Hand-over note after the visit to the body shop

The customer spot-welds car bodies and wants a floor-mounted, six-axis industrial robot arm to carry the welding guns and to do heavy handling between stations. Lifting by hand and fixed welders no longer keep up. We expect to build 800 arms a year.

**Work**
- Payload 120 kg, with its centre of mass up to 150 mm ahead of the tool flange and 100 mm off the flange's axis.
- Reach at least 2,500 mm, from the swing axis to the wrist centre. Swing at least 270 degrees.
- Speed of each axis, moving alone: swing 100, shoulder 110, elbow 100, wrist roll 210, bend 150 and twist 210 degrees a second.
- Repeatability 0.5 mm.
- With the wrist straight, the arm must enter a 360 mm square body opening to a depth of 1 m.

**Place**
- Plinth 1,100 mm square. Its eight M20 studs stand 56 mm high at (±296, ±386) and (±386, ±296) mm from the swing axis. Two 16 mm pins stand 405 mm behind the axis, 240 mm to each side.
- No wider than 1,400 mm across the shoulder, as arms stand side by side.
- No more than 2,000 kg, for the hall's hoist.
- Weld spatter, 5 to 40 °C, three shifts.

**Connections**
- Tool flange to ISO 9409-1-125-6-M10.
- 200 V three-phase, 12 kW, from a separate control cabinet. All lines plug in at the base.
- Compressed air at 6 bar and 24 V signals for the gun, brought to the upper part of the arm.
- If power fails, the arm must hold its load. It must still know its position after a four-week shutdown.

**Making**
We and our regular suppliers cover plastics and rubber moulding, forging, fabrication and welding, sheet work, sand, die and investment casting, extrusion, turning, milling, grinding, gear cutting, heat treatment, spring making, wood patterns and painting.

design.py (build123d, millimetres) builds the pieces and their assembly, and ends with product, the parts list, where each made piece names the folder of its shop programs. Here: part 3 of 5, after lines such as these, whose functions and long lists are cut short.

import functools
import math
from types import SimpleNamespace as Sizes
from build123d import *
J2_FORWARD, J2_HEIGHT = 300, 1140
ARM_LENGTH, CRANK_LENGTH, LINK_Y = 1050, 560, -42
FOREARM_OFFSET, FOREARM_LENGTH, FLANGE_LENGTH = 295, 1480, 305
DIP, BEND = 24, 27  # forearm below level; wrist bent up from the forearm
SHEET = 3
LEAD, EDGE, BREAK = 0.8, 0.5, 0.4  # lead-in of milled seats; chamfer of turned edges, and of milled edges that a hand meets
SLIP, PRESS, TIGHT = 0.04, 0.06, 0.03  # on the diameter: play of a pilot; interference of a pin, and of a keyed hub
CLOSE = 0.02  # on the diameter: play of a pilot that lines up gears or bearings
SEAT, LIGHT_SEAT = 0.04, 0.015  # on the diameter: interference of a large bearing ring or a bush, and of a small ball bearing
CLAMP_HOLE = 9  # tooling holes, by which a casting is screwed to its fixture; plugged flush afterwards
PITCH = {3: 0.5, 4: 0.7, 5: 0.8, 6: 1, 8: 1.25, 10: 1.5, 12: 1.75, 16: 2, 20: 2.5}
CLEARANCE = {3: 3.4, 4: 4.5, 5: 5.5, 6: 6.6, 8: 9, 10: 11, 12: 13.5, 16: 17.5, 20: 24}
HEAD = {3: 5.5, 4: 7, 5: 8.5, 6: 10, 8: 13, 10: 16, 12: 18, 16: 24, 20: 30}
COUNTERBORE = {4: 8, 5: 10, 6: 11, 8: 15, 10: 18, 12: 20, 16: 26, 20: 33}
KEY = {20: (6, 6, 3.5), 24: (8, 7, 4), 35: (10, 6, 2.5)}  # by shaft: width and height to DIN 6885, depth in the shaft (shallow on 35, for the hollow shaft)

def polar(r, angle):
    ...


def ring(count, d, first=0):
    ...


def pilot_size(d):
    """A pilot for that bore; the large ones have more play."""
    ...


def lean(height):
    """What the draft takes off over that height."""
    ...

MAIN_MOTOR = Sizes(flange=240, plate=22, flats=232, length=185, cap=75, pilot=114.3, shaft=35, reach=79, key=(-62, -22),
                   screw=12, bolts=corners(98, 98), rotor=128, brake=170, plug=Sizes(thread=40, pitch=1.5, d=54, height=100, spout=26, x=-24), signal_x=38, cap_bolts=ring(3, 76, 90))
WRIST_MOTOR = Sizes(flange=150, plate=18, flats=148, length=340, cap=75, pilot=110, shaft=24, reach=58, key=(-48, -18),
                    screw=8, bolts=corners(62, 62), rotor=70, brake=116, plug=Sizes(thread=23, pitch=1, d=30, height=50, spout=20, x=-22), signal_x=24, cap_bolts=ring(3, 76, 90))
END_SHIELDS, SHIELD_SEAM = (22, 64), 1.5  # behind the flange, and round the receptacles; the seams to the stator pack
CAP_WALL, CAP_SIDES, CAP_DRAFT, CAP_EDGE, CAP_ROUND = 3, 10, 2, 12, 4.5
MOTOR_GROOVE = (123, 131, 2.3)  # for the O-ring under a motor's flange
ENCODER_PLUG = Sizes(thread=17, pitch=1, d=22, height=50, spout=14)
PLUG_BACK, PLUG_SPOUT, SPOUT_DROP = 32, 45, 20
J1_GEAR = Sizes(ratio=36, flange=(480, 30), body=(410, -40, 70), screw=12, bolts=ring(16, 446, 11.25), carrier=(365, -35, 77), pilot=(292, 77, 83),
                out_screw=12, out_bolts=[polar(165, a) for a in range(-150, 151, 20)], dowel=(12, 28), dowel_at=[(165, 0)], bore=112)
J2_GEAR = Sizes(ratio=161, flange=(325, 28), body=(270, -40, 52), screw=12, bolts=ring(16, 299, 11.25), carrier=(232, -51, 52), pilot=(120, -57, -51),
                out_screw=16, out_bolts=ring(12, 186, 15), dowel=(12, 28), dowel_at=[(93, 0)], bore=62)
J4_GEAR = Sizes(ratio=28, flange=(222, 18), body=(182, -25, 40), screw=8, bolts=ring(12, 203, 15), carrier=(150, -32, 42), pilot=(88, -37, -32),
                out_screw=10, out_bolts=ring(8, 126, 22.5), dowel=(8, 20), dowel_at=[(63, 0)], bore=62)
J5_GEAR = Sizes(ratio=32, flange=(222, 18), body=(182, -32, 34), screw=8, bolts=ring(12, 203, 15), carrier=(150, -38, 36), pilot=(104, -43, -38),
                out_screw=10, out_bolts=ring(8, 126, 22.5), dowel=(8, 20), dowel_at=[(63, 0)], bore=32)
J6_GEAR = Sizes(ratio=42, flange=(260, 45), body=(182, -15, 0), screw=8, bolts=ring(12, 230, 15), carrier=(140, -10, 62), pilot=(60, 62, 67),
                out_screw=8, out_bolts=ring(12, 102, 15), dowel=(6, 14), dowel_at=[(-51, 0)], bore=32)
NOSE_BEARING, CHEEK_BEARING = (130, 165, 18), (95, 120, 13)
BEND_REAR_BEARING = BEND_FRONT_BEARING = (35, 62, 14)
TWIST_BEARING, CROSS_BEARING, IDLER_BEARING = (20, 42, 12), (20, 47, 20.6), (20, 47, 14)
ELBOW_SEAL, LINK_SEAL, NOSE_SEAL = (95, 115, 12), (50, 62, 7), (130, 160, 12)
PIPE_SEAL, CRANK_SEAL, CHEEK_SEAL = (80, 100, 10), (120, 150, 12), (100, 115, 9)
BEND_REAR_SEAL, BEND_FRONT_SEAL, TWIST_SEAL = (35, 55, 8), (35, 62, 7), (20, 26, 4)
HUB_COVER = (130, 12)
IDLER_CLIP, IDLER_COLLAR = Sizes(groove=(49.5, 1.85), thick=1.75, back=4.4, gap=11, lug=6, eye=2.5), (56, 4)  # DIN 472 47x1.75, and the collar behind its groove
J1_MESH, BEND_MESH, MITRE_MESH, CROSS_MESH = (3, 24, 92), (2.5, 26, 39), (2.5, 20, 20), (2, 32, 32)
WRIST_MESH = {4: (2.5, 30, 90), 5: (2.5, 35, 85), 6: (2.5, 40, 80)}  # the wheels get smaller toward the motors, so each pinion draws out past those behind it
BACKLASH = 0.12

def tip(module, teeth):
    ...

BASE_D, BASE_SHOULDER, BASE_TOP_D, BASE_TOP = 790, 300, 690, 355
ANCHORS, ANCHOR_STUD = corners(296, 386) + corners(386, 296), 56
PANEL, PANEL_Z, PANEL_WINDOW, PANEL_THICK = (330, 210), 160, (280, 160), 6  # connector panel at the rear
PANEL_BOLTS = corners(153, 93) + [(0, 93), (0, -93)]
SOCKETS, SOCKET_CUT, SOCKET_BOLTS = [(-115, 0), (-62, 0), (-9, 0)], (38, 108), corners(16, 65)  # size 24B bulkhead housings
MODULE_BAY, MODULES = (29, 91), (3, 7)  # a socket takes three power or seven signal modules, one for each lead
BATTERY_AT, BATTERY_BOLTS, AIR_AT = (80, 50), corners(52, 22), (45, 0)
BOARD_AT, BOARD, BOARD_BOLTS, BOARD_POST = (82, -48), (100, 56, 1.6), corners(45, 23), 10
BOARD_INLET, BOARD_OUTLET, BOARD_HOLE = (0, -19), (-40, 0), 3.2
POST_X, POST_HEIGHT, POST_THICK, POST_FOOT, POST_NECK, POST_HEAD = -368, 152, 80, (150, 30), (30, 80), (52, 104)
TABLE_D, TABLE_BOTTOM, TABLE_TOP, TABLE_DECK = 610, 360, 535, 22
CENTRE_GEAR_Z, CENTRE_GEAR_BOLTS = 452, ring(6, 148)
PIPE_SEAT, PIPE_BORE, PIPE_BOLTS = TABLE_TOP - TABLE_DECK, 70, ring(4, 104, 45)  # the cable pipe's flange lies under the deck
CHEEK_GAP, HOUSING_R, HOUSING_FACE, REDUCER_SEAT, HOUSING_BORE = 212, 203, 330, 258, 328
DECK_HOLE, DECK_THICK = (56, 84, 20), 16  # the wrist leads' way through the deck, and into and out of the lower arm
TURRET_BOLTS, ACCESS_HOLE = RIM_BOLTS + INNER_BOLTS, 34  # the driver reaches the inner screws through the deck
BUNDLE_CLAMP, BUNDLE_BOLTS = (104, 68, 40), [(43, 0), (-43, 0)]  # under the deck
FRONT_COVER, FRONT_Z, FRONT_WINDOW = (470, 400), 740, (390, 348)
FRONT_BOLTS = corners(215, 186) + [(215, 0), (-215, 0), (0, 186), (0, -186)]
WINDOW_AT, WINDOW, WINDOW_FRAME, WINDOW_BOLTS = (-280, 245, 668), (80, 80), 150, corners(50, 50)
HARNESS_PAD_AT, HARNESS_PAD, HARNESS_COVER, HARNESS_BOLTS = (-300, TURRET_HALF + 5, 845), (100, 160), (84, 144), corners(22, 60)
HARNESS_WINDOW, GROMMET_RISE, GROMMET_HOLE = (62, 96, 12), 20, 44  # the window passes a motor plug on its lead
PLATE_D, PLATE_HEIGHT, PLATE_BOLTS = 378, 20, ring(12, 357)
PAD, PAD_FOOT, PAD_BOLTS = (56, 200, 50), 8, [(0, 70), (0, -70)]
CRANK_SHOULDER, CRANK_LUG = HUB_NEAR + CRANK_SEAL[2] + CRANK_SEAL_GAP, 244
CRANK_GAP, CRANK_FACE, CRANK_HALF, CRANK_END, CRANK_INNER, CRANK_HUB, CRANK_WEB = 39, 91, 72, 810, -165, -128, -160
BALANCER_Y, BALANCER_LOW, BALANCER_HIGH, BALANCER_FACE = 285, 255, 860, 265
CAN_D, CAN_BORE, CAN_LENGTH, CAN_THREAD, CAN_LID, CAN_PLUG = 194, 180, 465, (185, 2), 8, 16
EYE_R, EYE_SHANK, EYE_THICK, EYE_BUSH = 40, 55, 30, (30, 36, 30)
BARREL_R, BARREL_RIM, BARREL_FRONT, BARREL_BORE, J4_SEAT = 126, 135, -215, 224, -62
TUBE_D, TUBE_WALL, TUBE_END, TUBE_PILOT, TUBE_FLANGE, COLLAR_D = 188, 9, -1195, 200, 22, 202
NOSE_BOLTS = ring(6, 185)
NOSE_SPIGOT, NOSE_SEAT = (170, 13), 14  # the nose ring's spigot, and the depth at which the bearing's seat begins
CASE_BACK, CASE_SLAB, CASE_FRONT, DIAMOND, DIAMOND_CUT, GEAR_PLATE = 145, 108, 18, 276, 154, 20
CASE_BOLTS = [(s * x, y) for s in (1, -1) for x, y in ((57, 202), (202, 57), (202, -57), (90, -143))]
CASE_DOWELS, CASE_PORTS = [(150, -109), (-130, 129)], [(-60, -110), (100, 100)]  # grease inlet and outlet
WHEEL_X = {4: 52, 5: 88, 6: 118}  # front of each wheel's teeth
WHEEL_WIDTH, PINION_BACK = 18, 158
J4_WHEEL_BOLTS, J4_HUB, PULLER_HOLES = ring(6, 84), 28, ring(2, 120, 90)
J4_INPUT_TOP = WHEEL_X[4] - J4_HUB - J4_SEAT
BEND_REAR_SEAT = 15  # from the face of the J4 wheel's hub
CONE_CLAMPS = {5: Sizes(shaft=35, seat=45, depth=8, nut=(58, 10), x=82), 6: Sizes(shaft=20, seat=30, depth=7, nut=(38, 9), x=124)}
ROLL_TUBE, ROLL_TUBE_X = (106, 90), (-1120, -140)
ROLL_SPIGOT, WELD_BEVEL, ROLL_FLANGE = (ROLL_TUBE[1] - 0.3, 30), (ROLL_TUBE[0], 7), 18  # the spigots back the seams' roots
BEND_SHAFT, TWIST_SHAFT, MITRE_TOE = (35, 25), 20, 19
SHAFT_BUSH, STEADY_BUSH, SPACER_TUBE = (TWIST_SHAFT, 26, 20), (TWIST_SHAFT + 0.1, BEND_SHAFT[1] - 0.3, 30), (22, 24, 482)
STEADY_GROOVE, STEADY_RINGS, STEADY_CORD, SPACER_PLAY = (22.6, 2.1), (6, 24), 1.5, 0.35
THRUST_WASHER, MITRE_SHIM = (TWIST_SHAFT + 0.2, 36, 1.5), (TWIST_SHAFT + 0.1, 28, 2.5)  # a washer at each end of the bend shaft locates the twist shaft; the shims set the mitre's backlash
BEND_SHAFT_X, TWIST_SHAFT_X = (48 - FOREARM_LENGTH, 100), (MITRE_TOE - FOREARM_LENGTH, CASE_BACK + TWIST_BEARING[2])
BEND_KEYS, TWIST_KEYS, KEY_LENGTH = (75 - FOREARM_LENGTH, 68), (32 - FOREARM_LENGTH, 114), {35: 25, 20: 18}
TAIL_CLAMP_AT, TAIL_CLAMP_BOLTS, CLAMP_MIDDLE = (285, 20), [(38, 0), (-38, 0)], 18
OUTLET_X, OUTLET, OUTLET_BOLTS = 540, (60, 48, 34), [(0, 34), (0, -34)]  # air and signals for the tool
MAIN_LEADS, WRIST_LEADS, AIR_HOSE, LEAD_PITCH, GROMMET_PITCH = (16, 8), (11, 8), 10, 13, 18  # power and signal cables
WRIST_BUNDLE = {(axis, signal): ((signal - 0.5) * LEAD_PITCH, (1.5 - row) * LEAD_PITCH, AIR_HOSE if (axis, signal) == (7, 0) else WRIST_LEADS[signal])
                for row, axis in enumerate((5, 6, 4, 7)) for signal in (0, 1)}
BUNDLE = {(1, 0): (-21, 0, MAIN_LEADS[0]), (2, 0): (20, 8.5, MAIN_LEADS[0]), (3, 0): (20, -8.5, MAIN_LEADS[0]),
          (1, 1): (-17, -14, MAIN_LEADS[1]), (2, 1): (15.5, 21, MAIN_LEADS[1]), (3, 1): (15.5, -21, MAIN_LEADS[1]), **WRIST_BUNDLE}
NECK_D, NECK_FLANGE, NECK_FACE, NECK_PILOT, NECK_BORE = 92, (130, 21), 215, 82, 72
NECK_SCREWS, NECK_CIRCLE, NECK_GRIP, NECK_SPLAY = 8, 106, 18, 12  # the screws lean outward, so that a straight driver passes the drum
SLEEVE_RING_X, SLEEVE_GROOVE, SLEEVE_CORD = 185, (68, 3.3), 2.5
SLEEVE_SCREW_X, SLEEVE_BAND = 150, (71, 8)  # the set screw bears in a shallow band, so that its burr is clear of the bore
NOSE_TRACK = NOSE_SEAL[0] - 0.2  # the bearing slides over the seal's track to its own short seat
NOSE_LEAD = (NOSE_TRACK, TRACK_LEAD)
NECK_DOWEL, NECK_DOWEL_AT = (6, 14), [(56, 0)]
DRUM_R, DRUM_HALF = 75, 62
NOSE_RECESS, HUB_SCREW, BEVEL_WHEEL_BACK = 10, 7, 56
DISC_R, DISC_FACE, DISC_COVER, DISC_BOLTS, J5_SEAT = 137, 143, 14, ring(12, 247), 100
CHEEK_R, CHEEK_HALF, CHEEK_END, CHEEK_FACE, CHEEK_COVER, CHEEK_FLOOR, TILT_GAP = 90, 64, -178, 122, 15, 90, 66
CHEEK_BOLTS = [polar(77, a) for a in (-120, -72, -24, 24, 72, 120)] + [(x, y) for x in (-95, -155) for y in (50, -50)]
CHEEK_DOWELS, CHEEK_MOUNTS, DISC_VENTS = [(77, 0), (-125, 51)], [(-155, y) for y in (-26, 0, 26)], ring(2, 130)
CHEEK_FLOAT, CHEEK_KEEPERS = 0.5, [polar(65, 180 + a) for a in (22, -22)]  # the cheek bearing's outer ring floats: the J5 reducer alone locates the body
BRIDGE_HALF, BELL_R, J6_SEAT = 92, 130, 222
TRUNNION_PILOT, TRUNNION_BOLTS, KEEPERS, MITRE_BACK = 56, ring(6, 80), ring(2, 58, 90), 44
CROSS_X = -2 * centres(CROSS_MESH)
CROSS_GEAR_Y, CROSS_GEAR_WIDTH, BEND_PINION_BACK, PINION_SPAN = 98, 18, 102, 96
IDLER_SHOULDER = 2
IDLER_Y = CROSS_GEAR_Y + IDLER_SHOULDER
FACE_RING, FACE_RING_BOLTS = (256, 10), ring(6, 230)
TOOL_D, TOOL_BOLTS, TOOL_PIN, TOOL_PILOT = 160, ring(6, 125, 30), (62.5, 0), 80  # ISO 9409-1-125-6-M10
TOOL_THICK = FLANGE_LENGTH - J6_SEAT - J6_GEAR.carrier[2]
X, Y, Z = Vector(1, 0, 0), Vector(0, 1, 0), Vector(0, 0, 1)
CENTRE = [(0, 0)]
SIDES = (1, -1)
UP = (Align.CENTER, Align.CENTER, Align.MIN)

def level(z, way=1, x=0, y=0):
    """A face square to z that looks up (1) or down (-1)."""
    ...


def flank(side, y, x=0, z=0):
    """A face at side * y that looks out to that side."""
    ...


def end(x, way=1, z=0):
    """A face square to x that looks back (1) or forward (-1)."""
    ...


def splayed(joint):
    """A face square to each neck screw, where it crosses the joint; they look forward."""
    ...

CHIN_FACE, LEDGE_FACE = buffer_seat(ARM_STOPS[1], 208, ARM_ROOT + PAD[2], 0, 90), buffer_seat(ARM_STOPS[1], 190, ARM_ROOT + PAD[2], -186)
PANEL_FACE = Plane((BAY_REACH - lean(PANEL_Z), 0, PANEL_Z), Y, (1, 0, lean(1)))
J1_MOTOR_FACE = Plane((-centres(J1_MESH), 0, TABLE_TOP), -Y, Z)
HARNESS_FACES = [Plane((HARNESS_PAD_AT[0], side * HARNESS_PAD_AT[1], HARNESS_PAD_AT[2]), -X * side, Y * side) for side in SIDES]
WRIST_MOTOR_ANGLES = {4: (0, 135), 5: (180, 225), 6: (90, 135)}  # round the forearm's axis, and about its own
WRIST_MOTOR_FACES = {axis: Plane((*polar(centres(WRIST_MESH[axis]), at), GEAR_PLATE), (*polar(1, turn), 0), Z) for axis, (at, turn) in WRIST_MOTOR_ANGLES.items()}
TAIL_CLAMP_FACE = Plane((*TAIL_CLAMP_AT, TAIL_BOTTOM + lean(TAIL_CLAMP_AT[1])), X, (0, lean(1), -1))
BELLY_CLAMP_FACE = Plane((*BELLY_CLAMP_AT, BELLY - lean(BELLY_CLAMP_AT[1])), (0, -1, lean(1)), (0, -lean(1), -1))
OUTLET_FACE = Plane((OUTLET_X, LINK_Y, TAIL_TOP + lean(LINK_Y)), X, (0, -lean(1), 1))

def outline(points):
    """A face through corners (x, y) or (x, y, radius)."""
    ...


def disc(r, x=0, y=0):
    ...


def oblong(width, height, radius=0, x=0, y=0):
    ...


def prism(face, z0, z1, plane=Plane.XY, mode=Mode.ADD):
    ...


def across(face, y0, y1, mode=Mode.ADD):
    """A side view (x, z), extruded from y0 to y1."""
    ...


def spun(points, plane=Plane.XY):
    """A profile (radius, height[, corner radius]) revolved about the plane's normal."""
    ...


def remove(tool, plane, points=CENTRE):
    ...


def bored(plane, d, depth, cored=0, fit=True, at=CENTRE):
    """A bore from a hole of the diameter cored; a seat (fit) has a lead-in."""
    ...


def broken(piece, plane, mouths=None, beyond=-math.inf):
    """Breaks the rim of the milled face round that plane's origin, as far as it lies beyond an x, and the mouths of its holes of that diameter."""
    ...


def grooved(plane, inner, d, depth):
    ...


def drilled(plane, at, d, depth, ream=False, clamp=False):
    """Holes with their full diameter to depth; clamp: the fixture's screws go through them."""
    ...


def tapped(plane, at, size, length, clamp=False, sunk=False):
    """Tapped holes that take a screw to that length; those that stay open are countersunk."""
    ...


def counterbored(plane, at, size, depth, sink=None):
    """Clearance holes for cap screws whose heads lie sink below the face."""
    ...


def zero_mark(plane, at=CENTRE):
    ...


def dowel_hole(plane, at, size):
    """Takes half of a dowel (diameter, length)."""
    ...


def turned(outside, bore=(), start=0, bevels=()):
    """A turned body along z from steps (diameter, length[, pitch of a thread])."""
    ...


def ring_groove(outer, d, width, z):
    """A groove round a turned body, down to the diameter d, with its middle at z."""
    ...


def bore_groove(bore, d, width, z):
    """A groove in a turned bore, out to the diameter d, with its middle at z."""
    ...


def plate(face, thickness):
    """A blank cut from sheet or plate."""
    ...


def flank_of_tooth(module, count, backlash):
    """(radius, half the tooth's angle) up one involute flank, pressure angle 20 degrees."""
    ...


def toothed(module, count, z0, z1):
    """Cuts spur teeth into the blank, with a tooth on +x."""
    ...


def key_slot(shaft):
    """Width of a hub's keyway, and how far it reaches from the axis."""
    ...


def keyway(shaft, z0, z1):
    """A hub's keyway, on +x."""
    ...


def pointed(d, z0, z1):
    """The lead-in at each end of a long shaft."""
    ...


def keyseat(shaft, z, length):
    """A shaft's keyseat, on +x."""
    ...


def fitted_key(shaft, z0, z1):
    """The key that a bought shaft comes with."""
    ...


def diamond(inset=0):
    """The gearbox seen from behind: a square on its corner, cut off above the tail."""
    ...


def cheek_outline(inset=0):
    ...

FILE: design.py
def make_roll_flange():
    """z runs forward from the J4 reducer"""
    with BuildPart() as flange:
        length = J4_SEAT + J4_GEAR.carrier[1] - ROLL_TUBE_X[1]
        turned([(J4_GEAR.carrier[0], ROLL_FLANGE), (ROLL_TUBE[0], length - ROLL_FLANGE), ROLL_SPIGOT], [(J4_GEAR.pilot[0], 6), (76, length + ROLL_SPIGOT[1] - 6)], bevels=[WELD_BEVEL])
        tapped(level(0, -1), J4_GEAR.out_bolts, J4_GEAR.out_screw, ROLL_FLANGE)
        dowel_hole(level(0, -1), J4_GEAR.dowel_at, J4_GEAR.dowel)
    return flange.part


def make_roll_tube():
    with BuildPart() as tube:
        prism(disc(ROLL_TUBE[0] / 2) - disc(ROLL_TUBE[1] / 2), *ROLL_TUBE_X)
    return tube.part


def make_roll_nose():
    """z runs back from the wrist's flange."""
    front = NECK_FACE - FOREARM_LENGTH
    journal = TUBE_END + NOSE_SEAT + NOSE_BEARING[2] - front
    length = ROLL_TUBE_X[0] - front
    with BuildPart() as nose:
        turned([(NOSE_TRACK, journal - NOSE_BEARING[2]), (NOSE_BEARING[0] + LIGHT_SEAT, NOSE_BEARING[2]), (140, 6), (ROLL_TUBE[0], length - journal - 6), ROLL_SPIGOT],
               [(NECK_PILOT, NOSE_RECESS), (74, length + ROLL_SPIGOT[1] - NOSE_RECESS)], bevels=[WELD_BEVEL, NOSE_LEAD])
        for screw in splayed(level(0, -1)):
            tapped(screw.offset(2), CENTRE, 10, 19)
        dowel_hole(level(0, -1), NECK_DOWEL_AT, NECK_DOWEL)
        zero_mark(flank(1, NOSE_BEARING[0] / 2, 0, 35))
    return nose.part

def make_thrust_sleeve():
    """A cartridge with the bevel pinion's two bearings and its seal. An O-ring seals it in the neck and a set screw holds it;
    its flange takes the thrust to the roll nose, and its length sets the backlash"""
    length, flange, d = NECK_FACE + NOSE_RECESS - BEND_PINION_BACK, 5.8, NECK_BORE - CLOSE
    seat, width = BEND_FRONT_BEARING[1] - LIGHT_SEAT, BEND_FRONT_BEARING[2]
    with BuildPart() as sleeve:
        turned([(d, length - flange), (NECK_PILOT - 0.4, flange)], [(seat, width), (56, PINION_SPAN - width), (seat, length - PINION_SPAN)], BEND_PINION_BACK)
        ring_groove(d, *SLEEVE_BAND, SLEEVE_SCREW_X)
        ring_groove(d, *SLEEVE_GROOVE, SLEEVE_RING_X)
    return sleeve.part


def make_mitre_spacer():
    """Takes a mitre gear's thrust to its bearing; its length sets the backlash"""
    length = CHEEK_FLOOR - CROSS_BEARING[2] - MITRE_BACK
    with BuildPart() as spacer:
        turned([(27, length)], [(TWIST_SHAFT + 0.1, length)], MITRE_BACK)
    return spacer.part


def make_nose_ring():
    """Holds the seal and shields it from spatter; its spigot keeps the floating bearing in."""
    d, length = NOSE_SPIGOT
    with BuildPart() as part:
        turned([(pilot_size(d), length), (COLLAR_D - 2, 9), (160, 12)], [(NOSE_SEAL[1], length), (NOSE_BEARING[0] + 2, 21)], -length)
        counterbored(level(9), NOSE_BOLTS, 5, 10, 4)
    return part.part


def make_bend_shaft():
    """J5's hollow shaft"""
    with BuildPart() as shaft:
        prism(disc(BEND_SHAFT[0] / 2) - disc(BEND_SHAFT[1] / 2), *BEND_SHAFT_X)
        pointed(BEND_SHAFT[0], *BEND_SHAFT_X)
        for z in BEND_KEYS:
            keyseat(BEND_SHAFT[0], z, KEY_LENGTH[BEND_SHAFT[0]])
        for face, (_, seat, depth) in ((level(BEND_SHAFT_X[0], -1), SHAFT_BUSH), (level(BEND_SHAFT_X[1]), TWIST_SEAL)):
            drilled(face, CENTRE, seat, depth, ream=True)
    return shaft.part


def make_steady_bush():
    """Oil-filled. One stands at each third of the bend shaft's bore, gripped there by two O-rings; they lift the twist shaft's whirling speed to 8500 rpm"""
    bore, d, length = STEADY_BUSH
    with BuildPart() as bush:
        turned([(d, length)], [(bore, length)])
        for z in STEADY_RINGS:
            ring_groove(d, *STEADY_GROOVE, z)
    return bush.part


def make_spacer_tube():
    """Three of them keep the steady bushes at their places"""
    return plain_ring(*SPACER_TUBE)


def make_twist_shaft():
    """J6's centre shaft"""
    with BuildPart() as shaft:
        prism(disc(TWIST_SHAFT / 2), *TWIST_SHAFT_X)
        pointed(TWIST_SHAFT, *TWIST_SHAFT_X)
        for z in TWIST_KEYS:
            keyseat(TWIST_SHAFT, z, KEY_LENGTH[TWIST_SHAFT])
    return shaft.part


def wheel_rim(axis):
    return tip(*WRIST_MESH[axis][::2]), WHEEL_WIDTH


def make_j4_wheel():
    """Its hub holds the bend shaft's seal and rear bearing"""
    length = J4_HUB + WHEEL_WIDTH
    with BuildPart() as wheel:
        turned([(104, J4_HUB), wheel_rim(4)], [(BEND_REAR_SEAL[1], BEND_REAR_SEAT), (BEND_REAR_BEARING[1] - LIGHT_SEAT, length - BEND_REAR_SEAT)], -J4_HUB)
        drilled(level(WHEEL_WIDTH), ring(3, 150, 30), CLAMP_HOLE, WHEEL_WIDTH + 1, clamp=True)
        counterbored(level(WHEEL_WIDTH), J4_WHEEL_BOLTS, 6, length + 1)
        toothed(*WRIST_MESH[4][::2], 0, WHEEL_WIDTH)
    return wheel.part


def keyed_wheel(axis, hub):
    """It slides on over its key to wherever the wrist has set the shaft, and a cone clamp locks it there without play"""
    clamp, front = CONE_CLAMPS[axis], -sum(length for _, length in hub)
    seat = clamp.x - WHEEL_X[axis]
    with BuildPart() as wheel:
        turned([*hub, wheel_rim(axis)], [(clamp.shaft, seat - front), (clamp.seat, clamp.depth), (clamp.nut[0] + 12, WHEEL_WIDTH - seat - clamp.depth)], front)
        drilled(level(WHEEL_WIDTH), PULLER_HOLES, 14, WHEEL_WIDTH + 1)
        keyway(clamp.shaft, front, seat)
        toothed(*WRIST_MESH[axis][::2], 0, WHEEL_WIDTH)
    return wheel.part


def make_j5_wheel():
    return keyed_wheel(5, [(56, 19), (90, 14)])


def make_j6_wheel():
    return keyed_wheel(6, [(44, WHEEL_X[6] - BEND_SHAFT_X[1] - THRUST_WASHER[2] - 0.1)])


def wrist_pinion(axis):
    """z is the forearm's x; the hub reaches from the motor's shaft to its wheel"""
    module, teeth, _ = WRIST_MESH[axis]
    front, width, shaft_end = WHEEL_X[axis] - 3, WHEEL_WIDTH + 6, CASE_BACK + GEAR_PLATE - WRIST_MOTOR.reach
    relief = [(34, shaft_end - front)] if front < shaft_end else []
    with BuildPart() as pinion:
        turned([(tip(module, teeth), width), (44, PINION_BACK - front - width)], [*relief, (WRIST_MOTOR.shaft, PINION_BACK - max(front, shaft_end))], front)
        tapped(end(-22, -1, PINION_BACK - 9), CENTRE, 8, 12)
        keyway(WRIST_MOTOR.shaft, max(front, shaft_end), PINION_BACK)
        toothed(module, teeth, front, front + width)
    return pinion.part


def make_j4_pinion():
    return wrist_pinion(4)


def make_j5_pinion():
    return wrist_pinion(5)


def make_j6_pinion():
    return wrist_pinion(6)


def make_wrist_trunnion():
    """z = 0 on the wrist housing's drum"""
    height, seat = CHEEK_FLOOR - DRUM_HALF, CHEEK_BEARING[2] + CHEEK_FLOAT
    with BuildPart() as trunnion:
        turned([(TRUNNION_PILOT - SLIP, 12), (CHEEK_SEAL[0], height - seat), (CHEEK_BEARING[0] + LIGHT_SEAT, seat)],
               [(40, height + 12 - CROSS_BEARING[2]), CROSS_BEARING[1:]], -12, [(CHEEK_SEAL[0], 1.2)])
        counterbored(level(height), TRUNNION_BOLTS, 6, height + 1)
        tapped(level(height), KEEPERS, 5, 10)
    return trunnion.part


def make_cross_gear():
    """A spur gear on its own shaft, keyed for a mitre gear; z is the wrist's y"""
    module, teeth, _ = CROSS_MESH
    with BuildPart() as gear:
        turned([(TWIST_SHAFT, CHEEK_FLOOR - MITRE_TOE), (27, CROSS_GEAR_Y - CHEEK_FLOOR), (tip(module, teeth), CROSS_GEAR_WIDTH)], start=MITRE_TOE)
        keyseat(TWIST_SHAFT, TWIST_KEYS[0] + FOREARM_LENGTH, KEY_LENGTH[TWIST_SHAFT])
        toothed(module, teeth, CROSS_GEAR_Y, CROSS_GEAR_Y + CROSS_GEAR_WIDTH)
    return gear.part


def make_idler_gear():
    """A shoulder and a circlip locate it on its bearing"""
    module, teeth, _ = CROSS_MESH
    with BuildPart() as gear:
        turned([(tip(module, teeth), CROSS_GEAR_WIDTH), IDLER_COLLAR], [(41, IDLER_SHOULDER), (IDLER_BEARING[1] - LIGHT_SEAT, CROSS_GEAR_WIDTH + IDLER_COLLAR[1] - IDLER_SHOULDER)])
        bore_groove(IDLER_BEARING[1], *IDLER_CLIP.groove, IDLER_SHOULDER + IDLER_BEARING[2] + IDLER_CLIP.groove[1] / 2)
        toothed(module, teeth, 0, CROSS_GEAR_WIDTH)
    return gear.part


def make_idler_pin():
    with BuildPart() as pin:
        turned([(IDLER_BEARING[0], IDLER_BEARING[2]), (28, CHEEK_FACE - IDLER_Y - IDLER_BEARING[2]), (20 + PRESS, CHEEK_COVER)], start=IDLER_Y)
        tapped(level(IDLER_Y, -1), CENTRE, 6, 11)
    return pin.part


def make_wrist_disc_cover():
    with BuildPart() as cover:
        turned([(BARREL_BORE - 0.3, 2), (2 * DISC_R - 6, DISC_COVER)], start=-2)
        counterbored(level(DISC_COVER), DISC_BOLTS, 6, DISC_COVER + 1)
        tapped(level(DISC_COVER), CENTRE + DISC_VENTS, 10, DISC_COVER + 2)
    return cover.part


def make_face_ring():
    with BuildPart() as part:
        turned([FACE_RING], [(J6_GEAR.carrier[0] + 2, FACE_RING[1])])
        counterbored(level(FACE_RING[1]), FACE_RING_BOLTS, 5, FACE_RING[1] + 1, 5)
        zero_mark(level(FACE_RING[1]), [(TOOL_PIN[0] + 30, 0)])  # its mate is the tool flange's pin hole
    return part.part


def make_tool_flange():
    """Face to ISO 9409-1-125-6-M10: six M10, a 10 H7 pin hole, an 80 H7 pilot, a 160 h8 rim."""
    with BuildPart() as flange:
        turned([(TOOL_D, TOOL_THICK)], [(J6_GEAR.pilot[0], 6), (40, TOOL_THICK - 14), (TOOL_PILOT, 8)])
        counterbored(level(TOOL_THICK), J6_GEAR.out_bolts, J6_GEAR.out_screw, TOOL_THICK + 1)
        tapped(level(TOOL_THICK), TOOL_BOLTS, 10, TOOL_THICK, clamp=True)
        drilled(level(TOOL_THICK), [TOOL_PIN], 10, 12, ream=True)
        dowel_hole(level(0, -1), J6_GEAR.dowel_at, J6_GEAR.dowel)
    return flange.part


# ================================================================ plates, sheet, mouldings, board
def pierced(face, *holes):
    """The face less round holes, given as (points, diameter)."""
    return face - [disc(d / 2, *p) for points, d in holes for p in points]


def make_gear_plate():
    back, motors = level(GEAR_PLATE), [(f.origin.X, f.origin.Y) for f in WRIST_MOTOR_FACES.values()]
    with BuildPart() as part:
        plate(pierced(diamond(1), (motors, WRIST_MOTOR.pilot - 4)), GEAR_PLATE)
        for face in WRIST_MOTOR_FACES.values():
            tapped(face, WRIST_MOTOR.bolts, WRIST_MOTOR.screw, 11.5)
            grooved(face, *MOTOR_GROOVE)
            bored(face, WRIST_MOTOR.pilot, GEAR_PLATE + 0.5, WRIST_MOTOR.pilot - 4)
        counterbored(back, CASE_BOLTS, 8, GEAR_PLATE + 1)
        drilled(back, CASE_DOWELS, 8, GEAR_PLATE + 1, ream=True, clamp=True)
        tapped(back, CASE_PORTS, 10, GEAR_PLATE, clamp=True)
        bored(level(0, -1), *TWIST_BEARING[1:])
        bored(level(TWIST_BEARING[2], -1), 35, 2, fit=False)
        broken(part, back, COUNTERBORE[8])
        broken(part, level(0, -1))
    return part.part


def make_wrist_side_cover():
    top = level(CHEEK_COVER)
    with BuildPart() as cover:
        plate(cheek_outline(3), CHEEK_COVER)
        counterbored(top, CHEEK_BOLTS, 6, CHEEK_COVER + 1)
        drilled(top, CHEEK_DOWELS, 6, CHEEK_COVER + 1, ream=True, clamp=True)
        bored(top, 20, CHEEK_COVER + 0.5, at=[(CROSS_X / 2, 0)])
        tapped(top, CENTRE, 10, CHEEK_COVER)
        tapped(top, CHEEK_MOUNTS, 6, 7)
    return cover.part


def make_front_cover():
    with BuildPart() as cover:
        plate(pierced(oblong(*FRONT_COVER, 6), (FRONT_BOLTS, 7)), SHEET)
        for face in (level(SHEET), level(0, -1)):
            broken(cover, face)
    return cover.part


def make_window_cover():
    with BuildPart() as cover:
        plate(pierced(oblong(WINDOW_FRAME - 28, WINDOW_FRAME - 28, 12), (WINDOW_BOLTS, 7)), SHEET)
    return cover.part


def make_harness_cover():
    """One of two halves that close round the grommet, once the plugs have gone through the window."""
    half = oblong(*HARNESS_COVER, 14) & oblong(*HARNESS_COVER, 0, HARNESS_COVER[0] / 2 + 0.25)
    with BuildPart() as cover:
        plate(pierced(half, (HARNESS_BOLTS, 7), ([(0, GROMMET_RISE)], GROMMET_HOLE)), SHEET)
    return cover.part


def moved(points, by):
    return [(x + by[0], y + by[1]) for x, y in points]


SOCKET_SCREWS = [p for socket in SOCKETS for p in moved(SOCKET_BOLTS, socket)]


def make_connector_panel():
    blank = pierced(oblong(*PANEL, 8), (PANEL_BOLTS, 7), ([BATTERY_AT], 12)) - [oblong(*SOCKET_CUT, 3, *p) for p in SOCKETS]
    with BuildPart() as panel:
        plate(blank, PANEL_THICK)
        tapped(level(PANEL_THICK), SOCKET_SCREWS + moved(BATTERY_BOLTS, BATTERY_AT), 4, PANEL_THICK)
        tapped(level(PANEL_THICK), moved(BOARD_BOLTS, BOARD_AT), 3, PANEL_THICK)
        tapped(level(PANEL_THICK), [AIR_AT], 16, PANEL_THICK)
        for face in (level(PANEL_THICK), level(0, -1)):
            broken(panel, face)
    return panel.part


def make_battery_board():
    """Fuse, diode and hold-up capacitor of the encoders' backup supply"""
    with BuildPart() as board:
        prism(pierced(oblong(*BOARD[:2]), (BOARD_BOLTS, BOARD_HOLE)), 0, BOARD[2])
    return board.part


def cap_body(motor, inset=0):
    """A ten-sided cap with a bevelled crown, or the room inside it."""
    r, top = motor.flats / 2 + 1 - inset, motor.cap - inset
    shoulder = motor.cap - CAP_EDGE - 0.4 * inset
    waist = r - CAP_DRAFT * lean(shoulder)
    rows = [(r, 0), (waist, shoulder), (waist - top + shoulder, top)]
    body = Solid.make_loft([level(z) * outline([(*p, 0.1 * radius) for p in ring(CAP_SIDES, 2 * radius, 18)]).outer_wire() for radius, z in rows], ruled=True)
    return body.fillet(CAP_ROUND - inset, [edge for z in (shoulder, top) for edge in body.edges().filter_by_position(Axis.Z, z - 0.1, z + 0.1)])


def encoder_cap(motor):
    with BuildPart() as cap:
        add(cap_body(motor))
        add(cap_body(motor, CAP_WALL), mode=Mode.SUBTRACT)
        remove(Solid.make_cylinder(CLEARANCE[4] / 2, motor.cap), Plane.XY, motor.cap_bolts)
    return cap.part


def make_main_encoder_cap():
    return encoder_cap(MAIN_MOTOR)


def make_wrist_encoder_cap():
    return encoder_cap(WRIST_MOTOR)


# ================================================================ bought parts
def rod(d, z0, z1, at=CENTRE, mode=Mode.ADD):
    with Locations(*[(*p, z0) for p in at]):
        Cylinder(d / 2, z1 - z0, align=UP, mode=mode)


def hole(d, z0, z1, at=CENTRE):
    rod(d, z0, z1, at, Mode.SUBTRACT)


def hexagon(flats):
    return outline(ring(6, flats / math.cos(math.radians(30))))


def octagon(flats):
    return outline([(*p, 8) for p in ring(8, flats / math.cos(math.radians(22.5)), 22.5)])


def threads(size, at, z0, z1, male=False, pitch=None):
    return [{"male": male, "d": size, "pitch": pitch or PITCH[size], "from": [*p, z0], "to": [*p, z1]} for p in at]


def receptacles(motor):
    """Where the power plug and the signal plug seat."""
    return [Plane((x, -motor.flats / 2, motor.length - PLUG_BACK), -Z if motor is MAIN_MOTOR else Z, -Y) for x in (motor.plug.x, motor.signal_x)]


def make_motor_stator(motor):
    with BuildPart() as stator:
        prism(oblong(motor.flange, motor.flange, 10), 0, motor.plate)
        prism(octagon(motor.flats), motor.plate, motor.length)
        for z in (motor.plate + END_SHIELDS[0], motor.length - END_SHIELDS[1]):
            prism(disc(motor.flats) - octagon(motor.flats - 2 * SHIELD_SEAM), z - SHIELD_SEAM, z, mode=Mode.SUBTRACT)
        rod(motor.pilot - SLIP, -5, 0)
        for face, plug in zip(receptacles(motor), (motor.plug, ENCODER_PLUG)):
            prism(oblong(plug.d, plug.d, 3), -12, 0, face)
            prism(disc(plug.thread / 2), 0, 9, face)
        hole(CLEARANCE[motor.screw], 0, motor.plate, motor.bolts)
        hole(motor.shaft + 5.05, -5, 35)
        hole(motor.rotor + 2, 35, motor.length - 25)
        hole(20.05, motor.length - 25, motor.length)
    return stator.part


def make_motor_rotor(motor):
    with BuildPart() as rotor:
        rod(motor.shaft, -motor.reach, -4)
        rod(motor.shaft + 5, -4, 36)
        rod(motor.rotor, 35.05, motor.length - 25.05)
        rod(20, motor.length - 26, motor.length + 55)
        fitted_key(motor.shaft, *motor.key)
    return rotor.part


def make_motor_brake(motor):
    with BuildPart() as brake:
        rod(motor.brake, motor.length, motor.length + 36)
        hole(20.2, motor.length, motor.length + 36)
    return brake.part


def make_motor_encoder(motor):
    top = motor.length + motor.cap - CAP_WALL
    with BuildPart() as encoder:
        rod(90, motor.length + 36, top)
        hole(20.2, motor.length + 36, motor.length + 57)
        hole(4, top - 12, top, motor.cap_bolts)
    return encoder.part


def make_plug(size):
    """A keyed right-angle plug; its lead leaves along +x."""
    r = size.d / 2
    with BuildPart() as plug:
        add(spun([(0, 0), (r, 0), (r, 17), (r - 3, 19), (r - 3, size.height, r / 4), (0, size.height)]))
        prism(disc(size.spout / 2), 0, PLUG_SPOUT, end(0, 1, size.height - SPOUT_DROP))
        hole(size.thread, 0, 10)
    return plug.part


def make_reducer_case(gear):
    (flange, height), (body, low, high) = gear.flange, gear.body
    with BuildPart() as case:
        rod(flange, 0, height)
        rod(pilot_size(body), low, high)
        if gear is J2_GEAR:  # the motor plate's pilot
            rod(body - CLOSE, height, high)
        hole(gear.carrier[0] + 0.1, low, max(high, height))
        hole(gear.carrier[0] + 14.1, 1.95, 16.05)
        hole(CLEARANCE[gear.screw], 0, height, gear.bolts)
        if gear is J5_GEAR:  # its case turns; the end plate carries the input's tail, and has a hole over each screw of the carrier, and one for the anvil behind its dowel
            floor, top = gear.carrier[2] + 0.3, gear.carrier[2] + 2.5
            rod(body - SLIP, high, top)
            hole(gear.carrier[0] + 0.1, high, floor)
            hole(gear.bore, floor, top)
            hole(COUNTERBORE[gear.out_screw], floor, top, [tuple(Vector(p).rotate(Axis.Z, BEND))[:2] for p in gear.out_bolts + gear.dowel_at])
        if gear is J6_GEAR:
            hole(COUNTERBORE[gear.screw], height - 10, height, gear.bolts)
            hole(5, height - 12, height, FACE_RING_BOLTS)
    return case.part


def output_face(gear):
    """The carrier's face that its pilot stands on."""
    return gear.carrier[2 if gear.pilot[1] > 0 else 1]


def make_reducer_output(gear):
    """The carrier; the eccentric shafts and discs that it holds aren't drawn."""
    d, low, high = gear.carrier
    with BuildPart() as output:
        rod(d, low, high)
        rod(d + 14, 2, 16)
        rod(gear.pilot[0] - CLOSE if gear is J2_GEAR else pilot_size(gear.pilot[0]), *gear.pilot[1:])
        hole(gear.bore, -10 if gear is J2_GEAR else low - 10, 42 if gear is J6_GEAR else 90)
        hole(gear.bore + 10.1, 1.95, 10.05)
        hole(gear.dowel[0], output_face(gear) - gear.dowel[1] / 2, output_face(gear) + gear.dowel[1] / 2, gear.dowel_at)
        if output_face(gear) == low:
            hole(CLEARANCE[gear.out_screw], low, high, gear.out_bolts)
            hole(COUNTERBORE[gear.out_screw], high - gear.out_screw - 1, high, gear.out_bolts)
        else:
            hole(gear.out_screw, high - 24, high, gear.out_bolts)
        if gear is J6_GEAR:
            hole(10, 0, gear.pilot[2])  # the grease outlet
    return output.part


def journal(gear, z0, z1):
    """An input gear where it runs in its carrier."""
    rod(gear.bore - 0.1, z0, z1)
    rod(gear.bore + 10, 2, 10)


def make_j1_reducer_input():
    top = CENTRE_GEAR_Z - BASE_TOP
    with BuildPart() as sleeve:
        journal(J1_GEAR, -20, top - 12)
        rod(170, top - 12, top)
        rod(110 - SLIP, top, top + 5)
        hole(84, -20, top + 5)
        hole(8, top - 12, top, CENTRE_GEAR_BOLTS)
    return sleeve.part


def make_shoulder_reducer_input():
    """The input gear. The motor's shaft slides on its key, and ends 3 short of the bore's floor."""
    shaft_end = HOUSING_FACE + PLATE_HEIGHT - REDUCER_SEAT - MAIN_MOTOR.reach
    width, reach = key_slot(MAIN_MOTOR.shaft)
    with BuildPart() as gear:
        journal(J2_GEAR, -9, shaft_end + 70)
        hole(MAIN_MOTOR.shaft, shaft_end - 3, shaft_end + 70)
        prism(oblong(reach, width, 0, reach / 2), shaft_end + 10, shaft_end + 70, mode=Mode.SUBTRACT)
    return gear.part


def make_j4_reducer_input():
    top = J4_INPUT_TOP
    with BuildPart() as sleeve:
        journal(J4_GEAR, -25, top - 12)
        rod(100, top - 12, top)
        rod(BEND_REAR_SEAL[1] - SLIP, top, top + 5)
        hole(44, -25, top + 5)
        hole(6, top - 12, top, J4_WHEEL_BOLTS)
    return sleeve.part


def input_shaft(gear, z0, z1, tip_z):
    with BuildPart() as shaft:
        journal(gear, z0, z1)
        rod(TWIST_SHAFT, tip_z, z0)
        fitted_key(TWIST_SHAFT, tip_z + 4, tip_z + 4 + KEY_LENGTH[TWIST_SHAFT])
    return shaft.part


def make_j5_reducer_input():
    return input_shaft(J5_GEAR, BEVEL_WHEEL_BACK - J5_SEAT, 38, 30 - J5_SEAT)


def make_j6_reducer_input():
    return input_shaft(J6_GEAR, MITRE_BACK - CROSS_X - J6_SEAT, 40, MITRE_TOE - CROSS_X - J6_SEAT)


def bevel_gear(module, count, mate, width, shaft, hub, front, back):
    """A straight bevel gear with its apex at the origin, its hub toward +z and a tooth on +x."""
    cone = math.atan2(count, mate)
    length, virtual = module * count / 2 / math.sin(cone), count / math.cos(cone)
    toe, pitch = 1 - width / length, module * virtual / 2

    def point(up, share=1):
        return share * (length * math.sin(cone) + up * math.cos(cone)), share * (length * math.cos(cone) - up * math.sin(cone))

    side = [polar(r, 180 / virtual - a) for r, a in flank_of_tooth(module, virtual, 2 * BACKLASH)[::2]]
    side += [(side[-1][0] + module / 2, side[-1][1])]
    gap = [Vector(point(r - pitch)[0], y, point(r - pitch)[1]) for r, y in side + [(r, -y) for r, y in side[::-1]]]
    cutter = Solid.make_loft([Wire.make_polygon([p * share for p in gap]) for share in (toe - 0.05, 1.06)], ruled=True)
    heel, inner, bore = point(-2 * module), point(-1.5 * module, toe), (shaft - TIGHT) / 2
    with BuildPart() as gear:
        add(spun([(bore, front), (inner[0] - 1, front), inner, point(module, toe), point(module), heel, (hub / 2, heel[1]), (hub / 2, back),
                  (bore + LEAD, back), (bore, back - LEAD)]))
        with PolarLocations(0, count, 180 / count):
            add(cutter, mode=Mode.SUBTRACT)
        slot, reach = key_slot(shaft)
        prism(oblong(reach, slot, 0, reach / 2), front - 3 if shaft == TWIST_SHAFT else BEND_SHAFT_X[0] + FOREARM_LENGTH, back, mode=Mode.SUBTRACT)
        prism(disc(2.5), 0, hub / 2, end(0, -1, back - HUB_SCREW), Mode.SUBTRACT)
    return gear.part


def hub_thread(shaft, back):
    """The set screw's hole in a bevel gear."""
    return [{"male": False, "d": 5, "pitch": PITCH[5], "from": [-shaft / 2 - 6, 0, back - HUB_SCREW], "to": [-shaft / 2, 0, back - HUB_SCREW]}]


def hub_screw(shaft, back):
    return end(-shaft / 2 - 5, -1, back - HUB_SCREW).location


def make_mitre_gear():
    return bevel_gear(*MITRE_MESH, 10, TWIST_SHAFT, 32, 21, MITRE_BACK)


def make_bevel_pinion():
    with BuildPart() as pinion:
        add(bevel_gear(*BEND_MESH, 14, BEND_SHAFT[0], 50, 38.5, BEND_PINION_BACK))
        hole(THRUST_WASHER[1] + 1, 0, BEND_SHAFT_X[0] + FOREARM_LENGTH)
    return pinion.part


def make_bevel_wheel():
    return bevel_gear(BEND_MESH[0], BEND_MESH[2], BEND_MESH[1], 14, TWIST_SHAFT, 40, 30, BEVEL_WHEEL_BACK)


def make_inner_ring(size, rib=None):
    bore, outside, width = size
    with BuildPart() as part:
        prism(disc(bore / 2 + 0.16 * (outside - bore)) - disc(bore / 2), 0, width)
        if rib:
            prism(disc(rib[0] / 2) - disc(bore / 2), 0, rib[1])
    return part.part


def make_outer_ring(size, back=0.3):
    """With the rolling elements, which lie back from its faces."""
    bore, outside, width = size
    race, land = bore / 2 + 0.16 * (outside - bore) + 0.02, outside / 2 - 0.16 * (outside - bore)
    with BuildPart() as part:
        add(spun([(race, back), (land, back), (land, 0), (outside / 2, 0), (outside / 2, width), (land, width), (land, width - back), (race, width - back)]))
    return part.part


def make_lip_seal(size):
    r, outer, width = size[0] / 2, size[1] / 2, size[2]
    wall = min(2, (outer - r) / 4)
    with BuildPart() as seal:
        add(spun([(outer, 0), (outer, width), (r + wall / 2, width), (r, width / 2), (r, wall / 2), (r + wall, wall / 2), (r + 1.5 * wall, width - wall),
                  (outer - wall, width - wall), (outer - wall, 0)]))
    return seal.part


def make_circlip(size):
    """DIN 472, as it sits in its groove."""
    r = size.groove[0] / 2
    with BuildPart() as clip:
        prism(disc(r) - disc(r - size.back + 1, 1), 0, size.thick)
        prism(disc(r) & oblong(2 * size.lug + 4, size.gap + 2 * size.lug, 0, r), 0, size.thick)
        prism(oblong(r, size.gap, 0, r), 0, size.thick, mode=Mode.SUBTRACT)
        for side in SIDES:
            prism(disc(size.eye / 2, r - size.lug + 1, side * (size.gap + size.lug) / 2), 0, size.thick, mode=Mode.SUBTRACT)
    return clip.part


def make_hub_cover():
    with BuildPart() as cover:
        rod(HUB_COVER[0], 0, HUB_COVER[1])
        hole(HUB_COVER[0] - 5, 0, HUB_COVER[1] - 2.5)
    return cover.part


def make_cone_clamp(size):
    """Its nut draws two slit cones into each other, which grip shaft and hub; the cones aren't drawn apart"""
    with BuildPart() as clamp:
        rod(size.seat, 0, size.depth)
        prism(hexagon(size.nut[0] - 5) & disc(size.nut[0] / 2), size.depth, size.depth + size.nut[1])
        hole(size.shaft, 0, size.depth + size.nut[1])
    return clamp.part


def make_bush(size):
    with BuildPart() as bush:
        prism(disc((size[1] + SEAT) / 2) - disc(size[0] / 2 + 0.03), 0, size[2])
    return bush.part


def make_locknut(pivot):
    d, height = pivot.nut
    with BuildPart() as nut:
        add(spun([(pivot.thread[0] / 2, 0), (d / 2 - 3, 0), (d / 2, 2), (d / 2, height), (pivot.thread[0] / 2, height)]))
        with PolarLocations(d / 2, 4):
            Box(5, 6, height, align=UP, mode=Mode.SUBTRACT)
    return nut.part


def make_o_ring(groove):
    """A 3 mm cord on its groove's floor; the joint squeezes it by 23%."""
    with BuildPart() as seal:
        with Locations((0, 0, groove[2] - 1.5)):
            Torus(sum(groove[:2]) / 4, 1.5)
    return seal.part


def make_shaft_o_ring(floor, cord):
    """On the floor of a groove round a shaft; the bore squeezes it by 20%."""
    with BuildPart() as seal:
        Torus((floor + cord) / 2, cord / 2)
    return seal.part


@functools.cache
def cap_screw(size, length):
    """ISO 4762"""
    r, head = size / 2, HEAD[size] / 2
    with BuildPart() as screw:
        add(spun([(0, -length), (r - 0.5, -length), (r, 0.5 - length), (r, 0), (head, 0), (head, 0.9 * size), (head - 0.09 * size, size), (0, size)]))
        prism(hexagon({3: 2.5, 4: 3, 5: 4, 6: 5, 8: 6, 10: 8, 12: 10, 16: 14, 20: 17}[size]), 0.45 * size, size, mode=Mode.SUBTRACT)
    return screw.part


@functools.cache
def button_screw(size, length, head):
    """ISO 7380"""
    r, height = size / 2, 0.55 * size
    with BuildPart() as screw:
        add(spun([(0, -length), (r - 0.5, -length), (r, 0.5 - length), (r, 0), (head / 2, 0), (head / 2, 0.8), (r + 0.4, height, 2), (0, height)]))
        prism(hexagon(size - 2), 1, height, mode=Mode.SUBTRACT)
    return screw.part


def set_screw(size, length):
    """ISO 4026"""
    with BuildPart() as screw:
        add(spun([(0, -length), (0.38 * size, -length), (size / 2, 0.12 * size - length), (size / 2, 0), (0, 0)]))
        prism(hexagon(size / 2), -0.4 * length, 0, mode=Mode.SUBTRACT)
    return screw.part


def make_anchor_stud():
    """Only what stands out of the foundation"""
    with BuildPart() as stud:
        rod(20, 0, ANCHOR_STUD)
        chamfer(stud.edges().sort_by(Axis.Z)[-1], 1.5)
    return stud.part


def plain_ring(bore, outside, height):
    """A washer or a sleeve."""
    with BuildPart() as part:
        prism(disc(outside / 2) - disc(bore / 2), 0, height)
    return part.part


def hexagon_nut(size, height):
    """ISO 4032"""
    with BuildPart() as nut:
        prism(hexagon(1.5 * size) - disc(size / 2), 0, height)
    return nut.part


@functools.cache
def dowel(d, length):
    """ISO 2338"""
    with BuildPart() as pin:
        rod(d, 0, length)
        chamfer(pin.edges().filter_by(GeomType.CIRCLE), d / 10)
    return pin.part


def diamond_pin(d, length):
    """Clocks a part on its pilot. The shank below z = 0 is ground to p6 and pressed in; the head bears on two lands, across the radius x"""
    shank, land, waist = d + 0.02, d / 10, 0.4 * d
    with BuildPart() as pin:
        add(dowel(shank, length).moved(Pos(0, 0, -length / 2)))
        head = disc((d - SLIP) / 2) & outline([(waist, 0), (land, d / 2), (-land, d / 2), (-waist, 0), (-land, -d / 2), (land, -d / 2)])
        prism(disc(d) - head, 0, length, mode=Mode.SUBTRACT)
    return pin.part


def make_key(shaft):
    width, height, depth = KEY[shaft]
    with BuildPart() as key:
        prism(oblong(KEY_LENGTH[shaft], width, width / 2), -depth, height - depth)
    return key.part


def make_grease_nipple():
    with BuildPart() as nipple:
        prism(hexagon(12), 0, 4)
        add(spun([(0, -7), (5, -7), (5, 4), (2.4, 5), (2.4, 8), (3.25, 10, 1), (2, 13), (0, 13)]))
    return nipple.part


def make_pad(size, bolts):
    """Polyurethane bonded to a steel foot."""
    with BuildPart() as pad:
        prism(oblong(size[0], size[1], 4), 0, size[2])
        fillet(pad.edges().group_by(Axis.Z)[-1], 3)
        hole(CLEARANCE[8], 0, PAD_FOOT, bolts)
        hole(COUNTERBORE[8], PAD_FOOT, size[2], bolts)
    return pad.part


def make_swing_buffer():
    with BuildPart() as buffer:
        add(spun([(0, -16), (5, -16), (5, 0), (32, 0), (32, 34, 6), (0, 34)]))
    return buffer.part


def make_socket():
    """A size 24B bulkhead housing, with a bay for the modules and a frame that the leads are tied to"""
    with BuildPart() as socket:
        prism(oblong(45, 142, 4), 0, 4)
        prism(oblong(43, 120, 6), 4, 29)
        prism(oblong(SOCKET_CUT[0] - 3, SOCKET_CUT[1] - 3, 3), -18, 0)
        prism(oblong(100, 34, 0, 0, -35) - oblong(88, 24, 0, 0, -29), -10, -7, end(0))
        prism(oblong(35, 110, 3), 12, 29, mode=Mode.SUBTRACT)
        prism(oblong(*MODULE_BAY), -18, 12, mode=Mode.SUBTRACT)
        hole(CLEARANCE[4], 0, 4, SOCKET_BOLTS)
    return socket.part

def make_socket_module(signal):
    """Each lead is crimped into its own module and tested; the module unclips from the bay, and passes the cable pipe"""
    with BuildPart() as module:
        prism(oblong(MODULE_BAY[0], MODULE_BAY[1] / MODULES[signal] - 0.2, 1), -18, 24)
    return module.part


def make_air_inlet():
    """A bulkhead fitting with a push-in end on each side"""
    with BuildPart() as fitting:
        rod(16, -PANEL_THICK - 8, 22)
        prism(hexagon(20), 0, 8)
        hole(AIR_HOSE - 3, -PANEL_THICK - 8, 22)
    return fitting.part


def make_tool_outlet():
    """The lines come in on +y; the tool's air coupling and socket look forward"""
    with BuildPart() as outlet:
        prism(oblong(40, 84, 4), 0, 4)
        prism(oblong(*OUTLET[:2], 4), 0, OUTLET[2])
        for side in SIDES:
            prism(disc(9, side * 12) - disc(6, side * 12), 0, 14, end(-OUTLET[0] / 2, -1, CLAMP_MIDDLE))
        hole(CLEARANCE[6], 0, 4, OUTLET_BOLTS)
    return outlet.part


def make_battery_box():
    with BuildPart() as box:
        prism(oblong(116, 64, 4), 0, 4)
        prism(oblong(92, 64, 4), 4, 30)
        rod(11, -PANEL_THICK - 2, 0)
        hole(CLEARANCE[4], 0, 4, BATTERY_BOLTS)
    return box.part


def make_board_post():
    with BuildPart() as post:
        prism(hexagon(5.5), 0, BOARD_POST)
        rod(3, -PANEL_THICK, 0)
        hole(3, 3, BOARD_POST)
    return post.part


def make_grommet():
    r, wall = GROMMET_HOLE / 2, SHEET
    with BuildPart() as grommet:
        add(spun([(0, -wall - 3), (r + 3, -wall - 3), (r + 3, -wall), (r, -wall), (r, 0), (r + 3, 0), (r + 3, 3, 2), (0, 3)]))
        for side, d in zip(SIDES, MAIN_LEADS):
            hole(d, -wall - 3, 3, [(side * GROMMET_PITCH / 2, 0)])
    return grommet.part


def make_deck_grommet():
    """Grips the wrist's and the tool's lines where they pass a cast wall"""
    width, length, radius = DECK_HOLE
    with BuildPart() as grommet:
        prism(oblong(*DECK_HOLE), -DECK_THICK, 0)
        for z in (-DECK_THICK - 3, 0):
            prism(oblong(width + 6, length + 6, radius + 3), z, z + 3)
        for x, y, d in WRIST_BUNDLE.values():
            hole(d, -DECK_THICK - 3, 3, [(x, y)])
    return grommet.part


def make_pipe_bush():
    """Keeps the twisting leads off the pipe's edge"""
    r = PIPE_BORE / 2
    with BuildPart() as bush:
        add(spun([(r - 1.2, -15), (r + 0.04, -15), (r + 0.04, 0), (r + 4, 0), (r + 4, 3), (r - 1.2, 3, 2.5)]))
    return bush.part


def make_tooling_plug():
    with BuildPart() as plug:
        rod(CLAMP_HOLE + 0.08, -6, 0)
    return plug.part


def make_earth_lug():
    with BuildPart() as lug:
        prism(disc(6) + oblong(7, 14, 0, 0, 7), 0, 1)
        across(disc(3.5, 0, 3.6), 11, 22)
        hole(6.4, 0, 1)
    return lug.part


def make_harness_clamp():
    with BuildPart() as clamp:
        prism(oblong(96, 40, 4), 0, 4)
        block = oblong(56, 32, 4, 0, 16)
        prism(pierced(block, *[([(y, CLAMP_MIDDLE - x)], d) for x, y, d in WRIST_BUNDLE.values()]), -20, 20, end(0))
        hole(CLEARANCE[6], 0, 4, TAIL_CLAMP_BOLTS)
    return clamp.part


def make_bundle_clamp():
    """Ends the length that J1 twists: 1100 from the sockets' grips, or 140 degrees a metre at most"""
    width, height, length = BUNDLE_CLAMP
    with BuildPart() as clamp:
        block = oblong(width, height, 4, 0, -height / 2)
        across(pierced(block, *[([(y, x - height / 2)], d) for x, y, d in BUNDLE.values()]), -length / 2, length / 2)
        hole(6, -18, 0, BUNDLE_BOLTS)
    return clamp.part


def make_access_stopper():
    with BuildPart() as stopper:
        rod(ACCESS_HOLE + 0.08, -28, 0)
    return stopper.part


# ================================================================ places
def spots(frame, points, z=0):
    return [frame * Pos(*p, z) for p in points]


def each(frames, points=CENTRE, z=0):
    return [spot for frame in frames for spot in spots(frame, points, z)]


def both(frame):
    """A frame's two flanks: z looks out to +y, then to -y."""
    return [frame * flank(side, 0).location for side in SIDES]


def up(z, turn=0):
    return Pos(0, 0, z) * Rot(0, 0, turn)


def point(frame, *xyz):
    return [round(v, 4) for v in (frame * Pos(*xyz)).position]


def way(frame, *xyz):
    return [round(v, 7) for v in ((frame * Pos(*xyz)).position - frame.position).normalized()]


def pinion_turn(axis):
    """Turns a wrist motor's rotor so that its pinion's teeth meet the wheel's gaps."""
    (_, teeth, mate), (at, turn) = WRIST_MESH[axis], WRIST_MOTOR_ANGLES[axis]
    return (at + 180 - turn + (at * mate + 180) / teeth) % (360 / teeth)


def module_at(axis, signal):
    """Where a lead's module lies on the connector panel."""
    socket, slot = (2, axis - 1) if signal else divmod(axis - 1, MODULES[0])
    return SOCKETS[socket][0], MODULE_BAY[1] * ((slot + 0.5) / MODULES[signal] - 0.5)


def output_dowel(gear, frame):
    return frame * Pos(*gear.dowel_at[0], output_face(gear)) * (WORLD if output_face(gear) > 0 else FLIP)


FLIP, WORLD = Rot(180, 0, 0), Location()
SHOULDER = Pos(-J2_FORWARD, 0, J2_HEIGHT)
ELBOW = SHOULDER * up(ARM_LENGTH)
CRANK, FORE = SHOULDER * Rot(0, -DIP, 0), ELBOW * Rot(0, -DIP, 0)
LINK_LOW, LINK_HIGH = CRANK * Pos(CRANK_LENGTH, LINK_Y, 0), FORE * Pos(CRANK_LENGTH, LINK_Y, 0)
CASE, AHEAD = FORE * end(0, 1, FOREARM_OFFSET).location, FORE * Plane((0, 0, FOREARM_OFFSET), Z, -X).location
WRIST = FORE * Pos(-FOREARM_LENGTH, 0, FOREARM_OFFSET)
TILT, NECK = WRIST * Rot(0, BEND, 0), WRIST * end(0).location
NECK_SEATS = [WRIST * screw.offset(NECK_GRIP).location for screw in splayed(end(NECK_FACE, -1))]
PINION_BEARINGS = [NECK * up(BEND_PINION_BACK + x) for x in (0, PINION_SPAN)]
SPACERS = [CASE * up(BEND_SHAFT_X[0] + SHAFT_BUSH[2] + SPACER_PLAY + k * (SPACER_TUBE[2] + STEADY_BUSH[2] + 2 * SPACER_PLAY)) for k in range(3)]
STEADIES = each(SPACERS[:2], z=SPACER_TUBE[2] + SPACER_PLAY)
TILT_FAR, TILT_NEAR = both(TILT)
DRUM_FAR, DRUM_NEAR = both(WRIST)
J1_AT, SHOULDERS, J4_AT = up(BASE_TOP), each(both(SHOULDER), z=REDUCER_SEAT), CASE * up(J4_SEAT)
SHOULDER_OUTPUTS = [SHOULDERS[0], both(CRANK)[1] * up(REDUCER_SEAT)]
J5_AT, J5_CARRIER, J6_AT = TILT_NEAR * up(J5_SEAT), DRUM_NEAR * up(J5_SEAT), TILT * end(-J6_SEAT, -1).location
PLATES = each(both(SHOULDER), z=HOUSING_FACE)
MAIN_MOTORS = [J1_MOTOR_FACE.location, PLATES[0] * up(PLATE_HEIGHT, 180), PLATES[1] * up(PLATE_HEIGHT)]
MAIN_ROTORS = [MAIN_MOTORS[0] * up(0, 180 / J1_MESH[1]), *MAIN_MOTORS[1:]]
WRIST_MOTORS = [CASE * up(CASE_BACK) * face.location for face in WRIST_MOTOR_FACES.values()]
WRIST_ROTORS = [motor * up(0, pinion_turn(axis)) for axis, motor in zip(WRIST_MESH, WRIST_MOTORS)]
PINIONS = each(WRIST_ROTORS, z=-CASE_BACK - GEAR_PLATE)
J1_PINION = MAIN_ROTORS[0] * up(CENTRE_GEAR_Z + 8 - TABLE_TOP)
PLUGS = {(axis, signal): motor * face.location * up(0, 180 if axis == 1 else 0) for axis, motor in enumerate(MAIN_MOTORS + WRIST_MOTORS, 1)
         for signal, face in enumerate(receptacles(MAIN_MOTOR if axis < 4 else WRIST_MOTOR))}
EARS, LINK_EARS = both(ELBOW), both(LINK_LOW) + both(LINK_HIGH)
WEIGHTS = each(both(CRANK * Pos(0, LINK_Y, 0)), z=CRANK_FACE)
BALANCER_PINS = each(both(SHOULDER * up(BALANCER_LOW)) + both(SHOULDER * up(BALANCER_HIGH)), z=BALANCER_FACE)
EYES = [pin * up(BALANCER_Y - BALANCER_FACE - EYE_THICK / 2, turn) for pin, turn in zip(BALANCER_PINS, (-90, 90, 90, -90))]
RODS = spots(SHOULDER, [(0, side * BALANCER_Y) for side in SIDES], BALANCER_LOW + EYE_SHANK)
CANS = spots(SHOULDER, [(0, side * BALANCER_Y) for side in SIDES], BALANCER_HIGH - EYE_SHANK - CAN_LENGTH)
HARNESS_PADS = [face.location for face in HARNESS_FACES]
GROMMETS = [pad * Pos(0, GROMMET_RISE, 0) * up(SHEET, 180) for pad in HARNESS_PADS]
PANEL_AT, POST, CHIN = PANEL_FACE.location, Pos(POST_X, 0, BASE_TOP), CHIN_FACE.location
BOARD_PLACE = PANEL_AT * Pos(*BOARD_AT, -BOARD_POST) * FLIP
# Each gear is turned so that a tooth meets a gap
MITRE_TURN = 180 / MITRE_MESH[1]
CROSS_TURN = MITRE_TURN - BEND
CROSS_GEARS = [TILT_FAR * Pos(x, 0, 0) * up(0, CROSS_TURN) for x in (0, CROSS_X)]
IDLER = TILT_FAR * Pos(CROSS_X / 2, 0, 0) * up(0, 180 / CROSS_MESH[1] - CROSS_TURN)
J5_INPUT, J6_INPUT = DRUM_NEAR * up(0, 180 / BEND_MESH[2]), J6_AT * up(0, MITRE_TURN - CROSS_TURN)
MITRES = [NECK, *CROSS_GEARS, J6_INPUT * up(-CROSS_X - J6_SEAT)]
HUB_SCREWS = [*[mitre * hub_screw(TWIST_SHAFT, MITRE_BACK) for mitre in MITRES], NECK * hub_screw(BEND_SHAFT[0], BEND_PINION_BACK),
              J5_INPUT * hub_screw(TWIST_SHAFT, BEVEL_WHEEL_BACK)]
IDLER_END, CRANK_NOSE = IDLER * up(IDLER_Y) * FLIP, both(SHOULDER)[0] * up(CRANK_SHOULDER)
BEND_REAR, CHEEK_AT = CASE * up(WHEEL_X[4] - J4_HUB + BEND_REAR_SEAT), DRUM_FAR * up(CHEEK_FLOOR - CHEEK_BEARING[2] - CHEEK_FLOAT)
HARNESS_CLAMPS, OUTLET_AT = [FORE * face.location for face in (BELLY_CLAMP_FACE, TAIL_CLAMP_FACE)], FORE * OUTLET_FACE.location
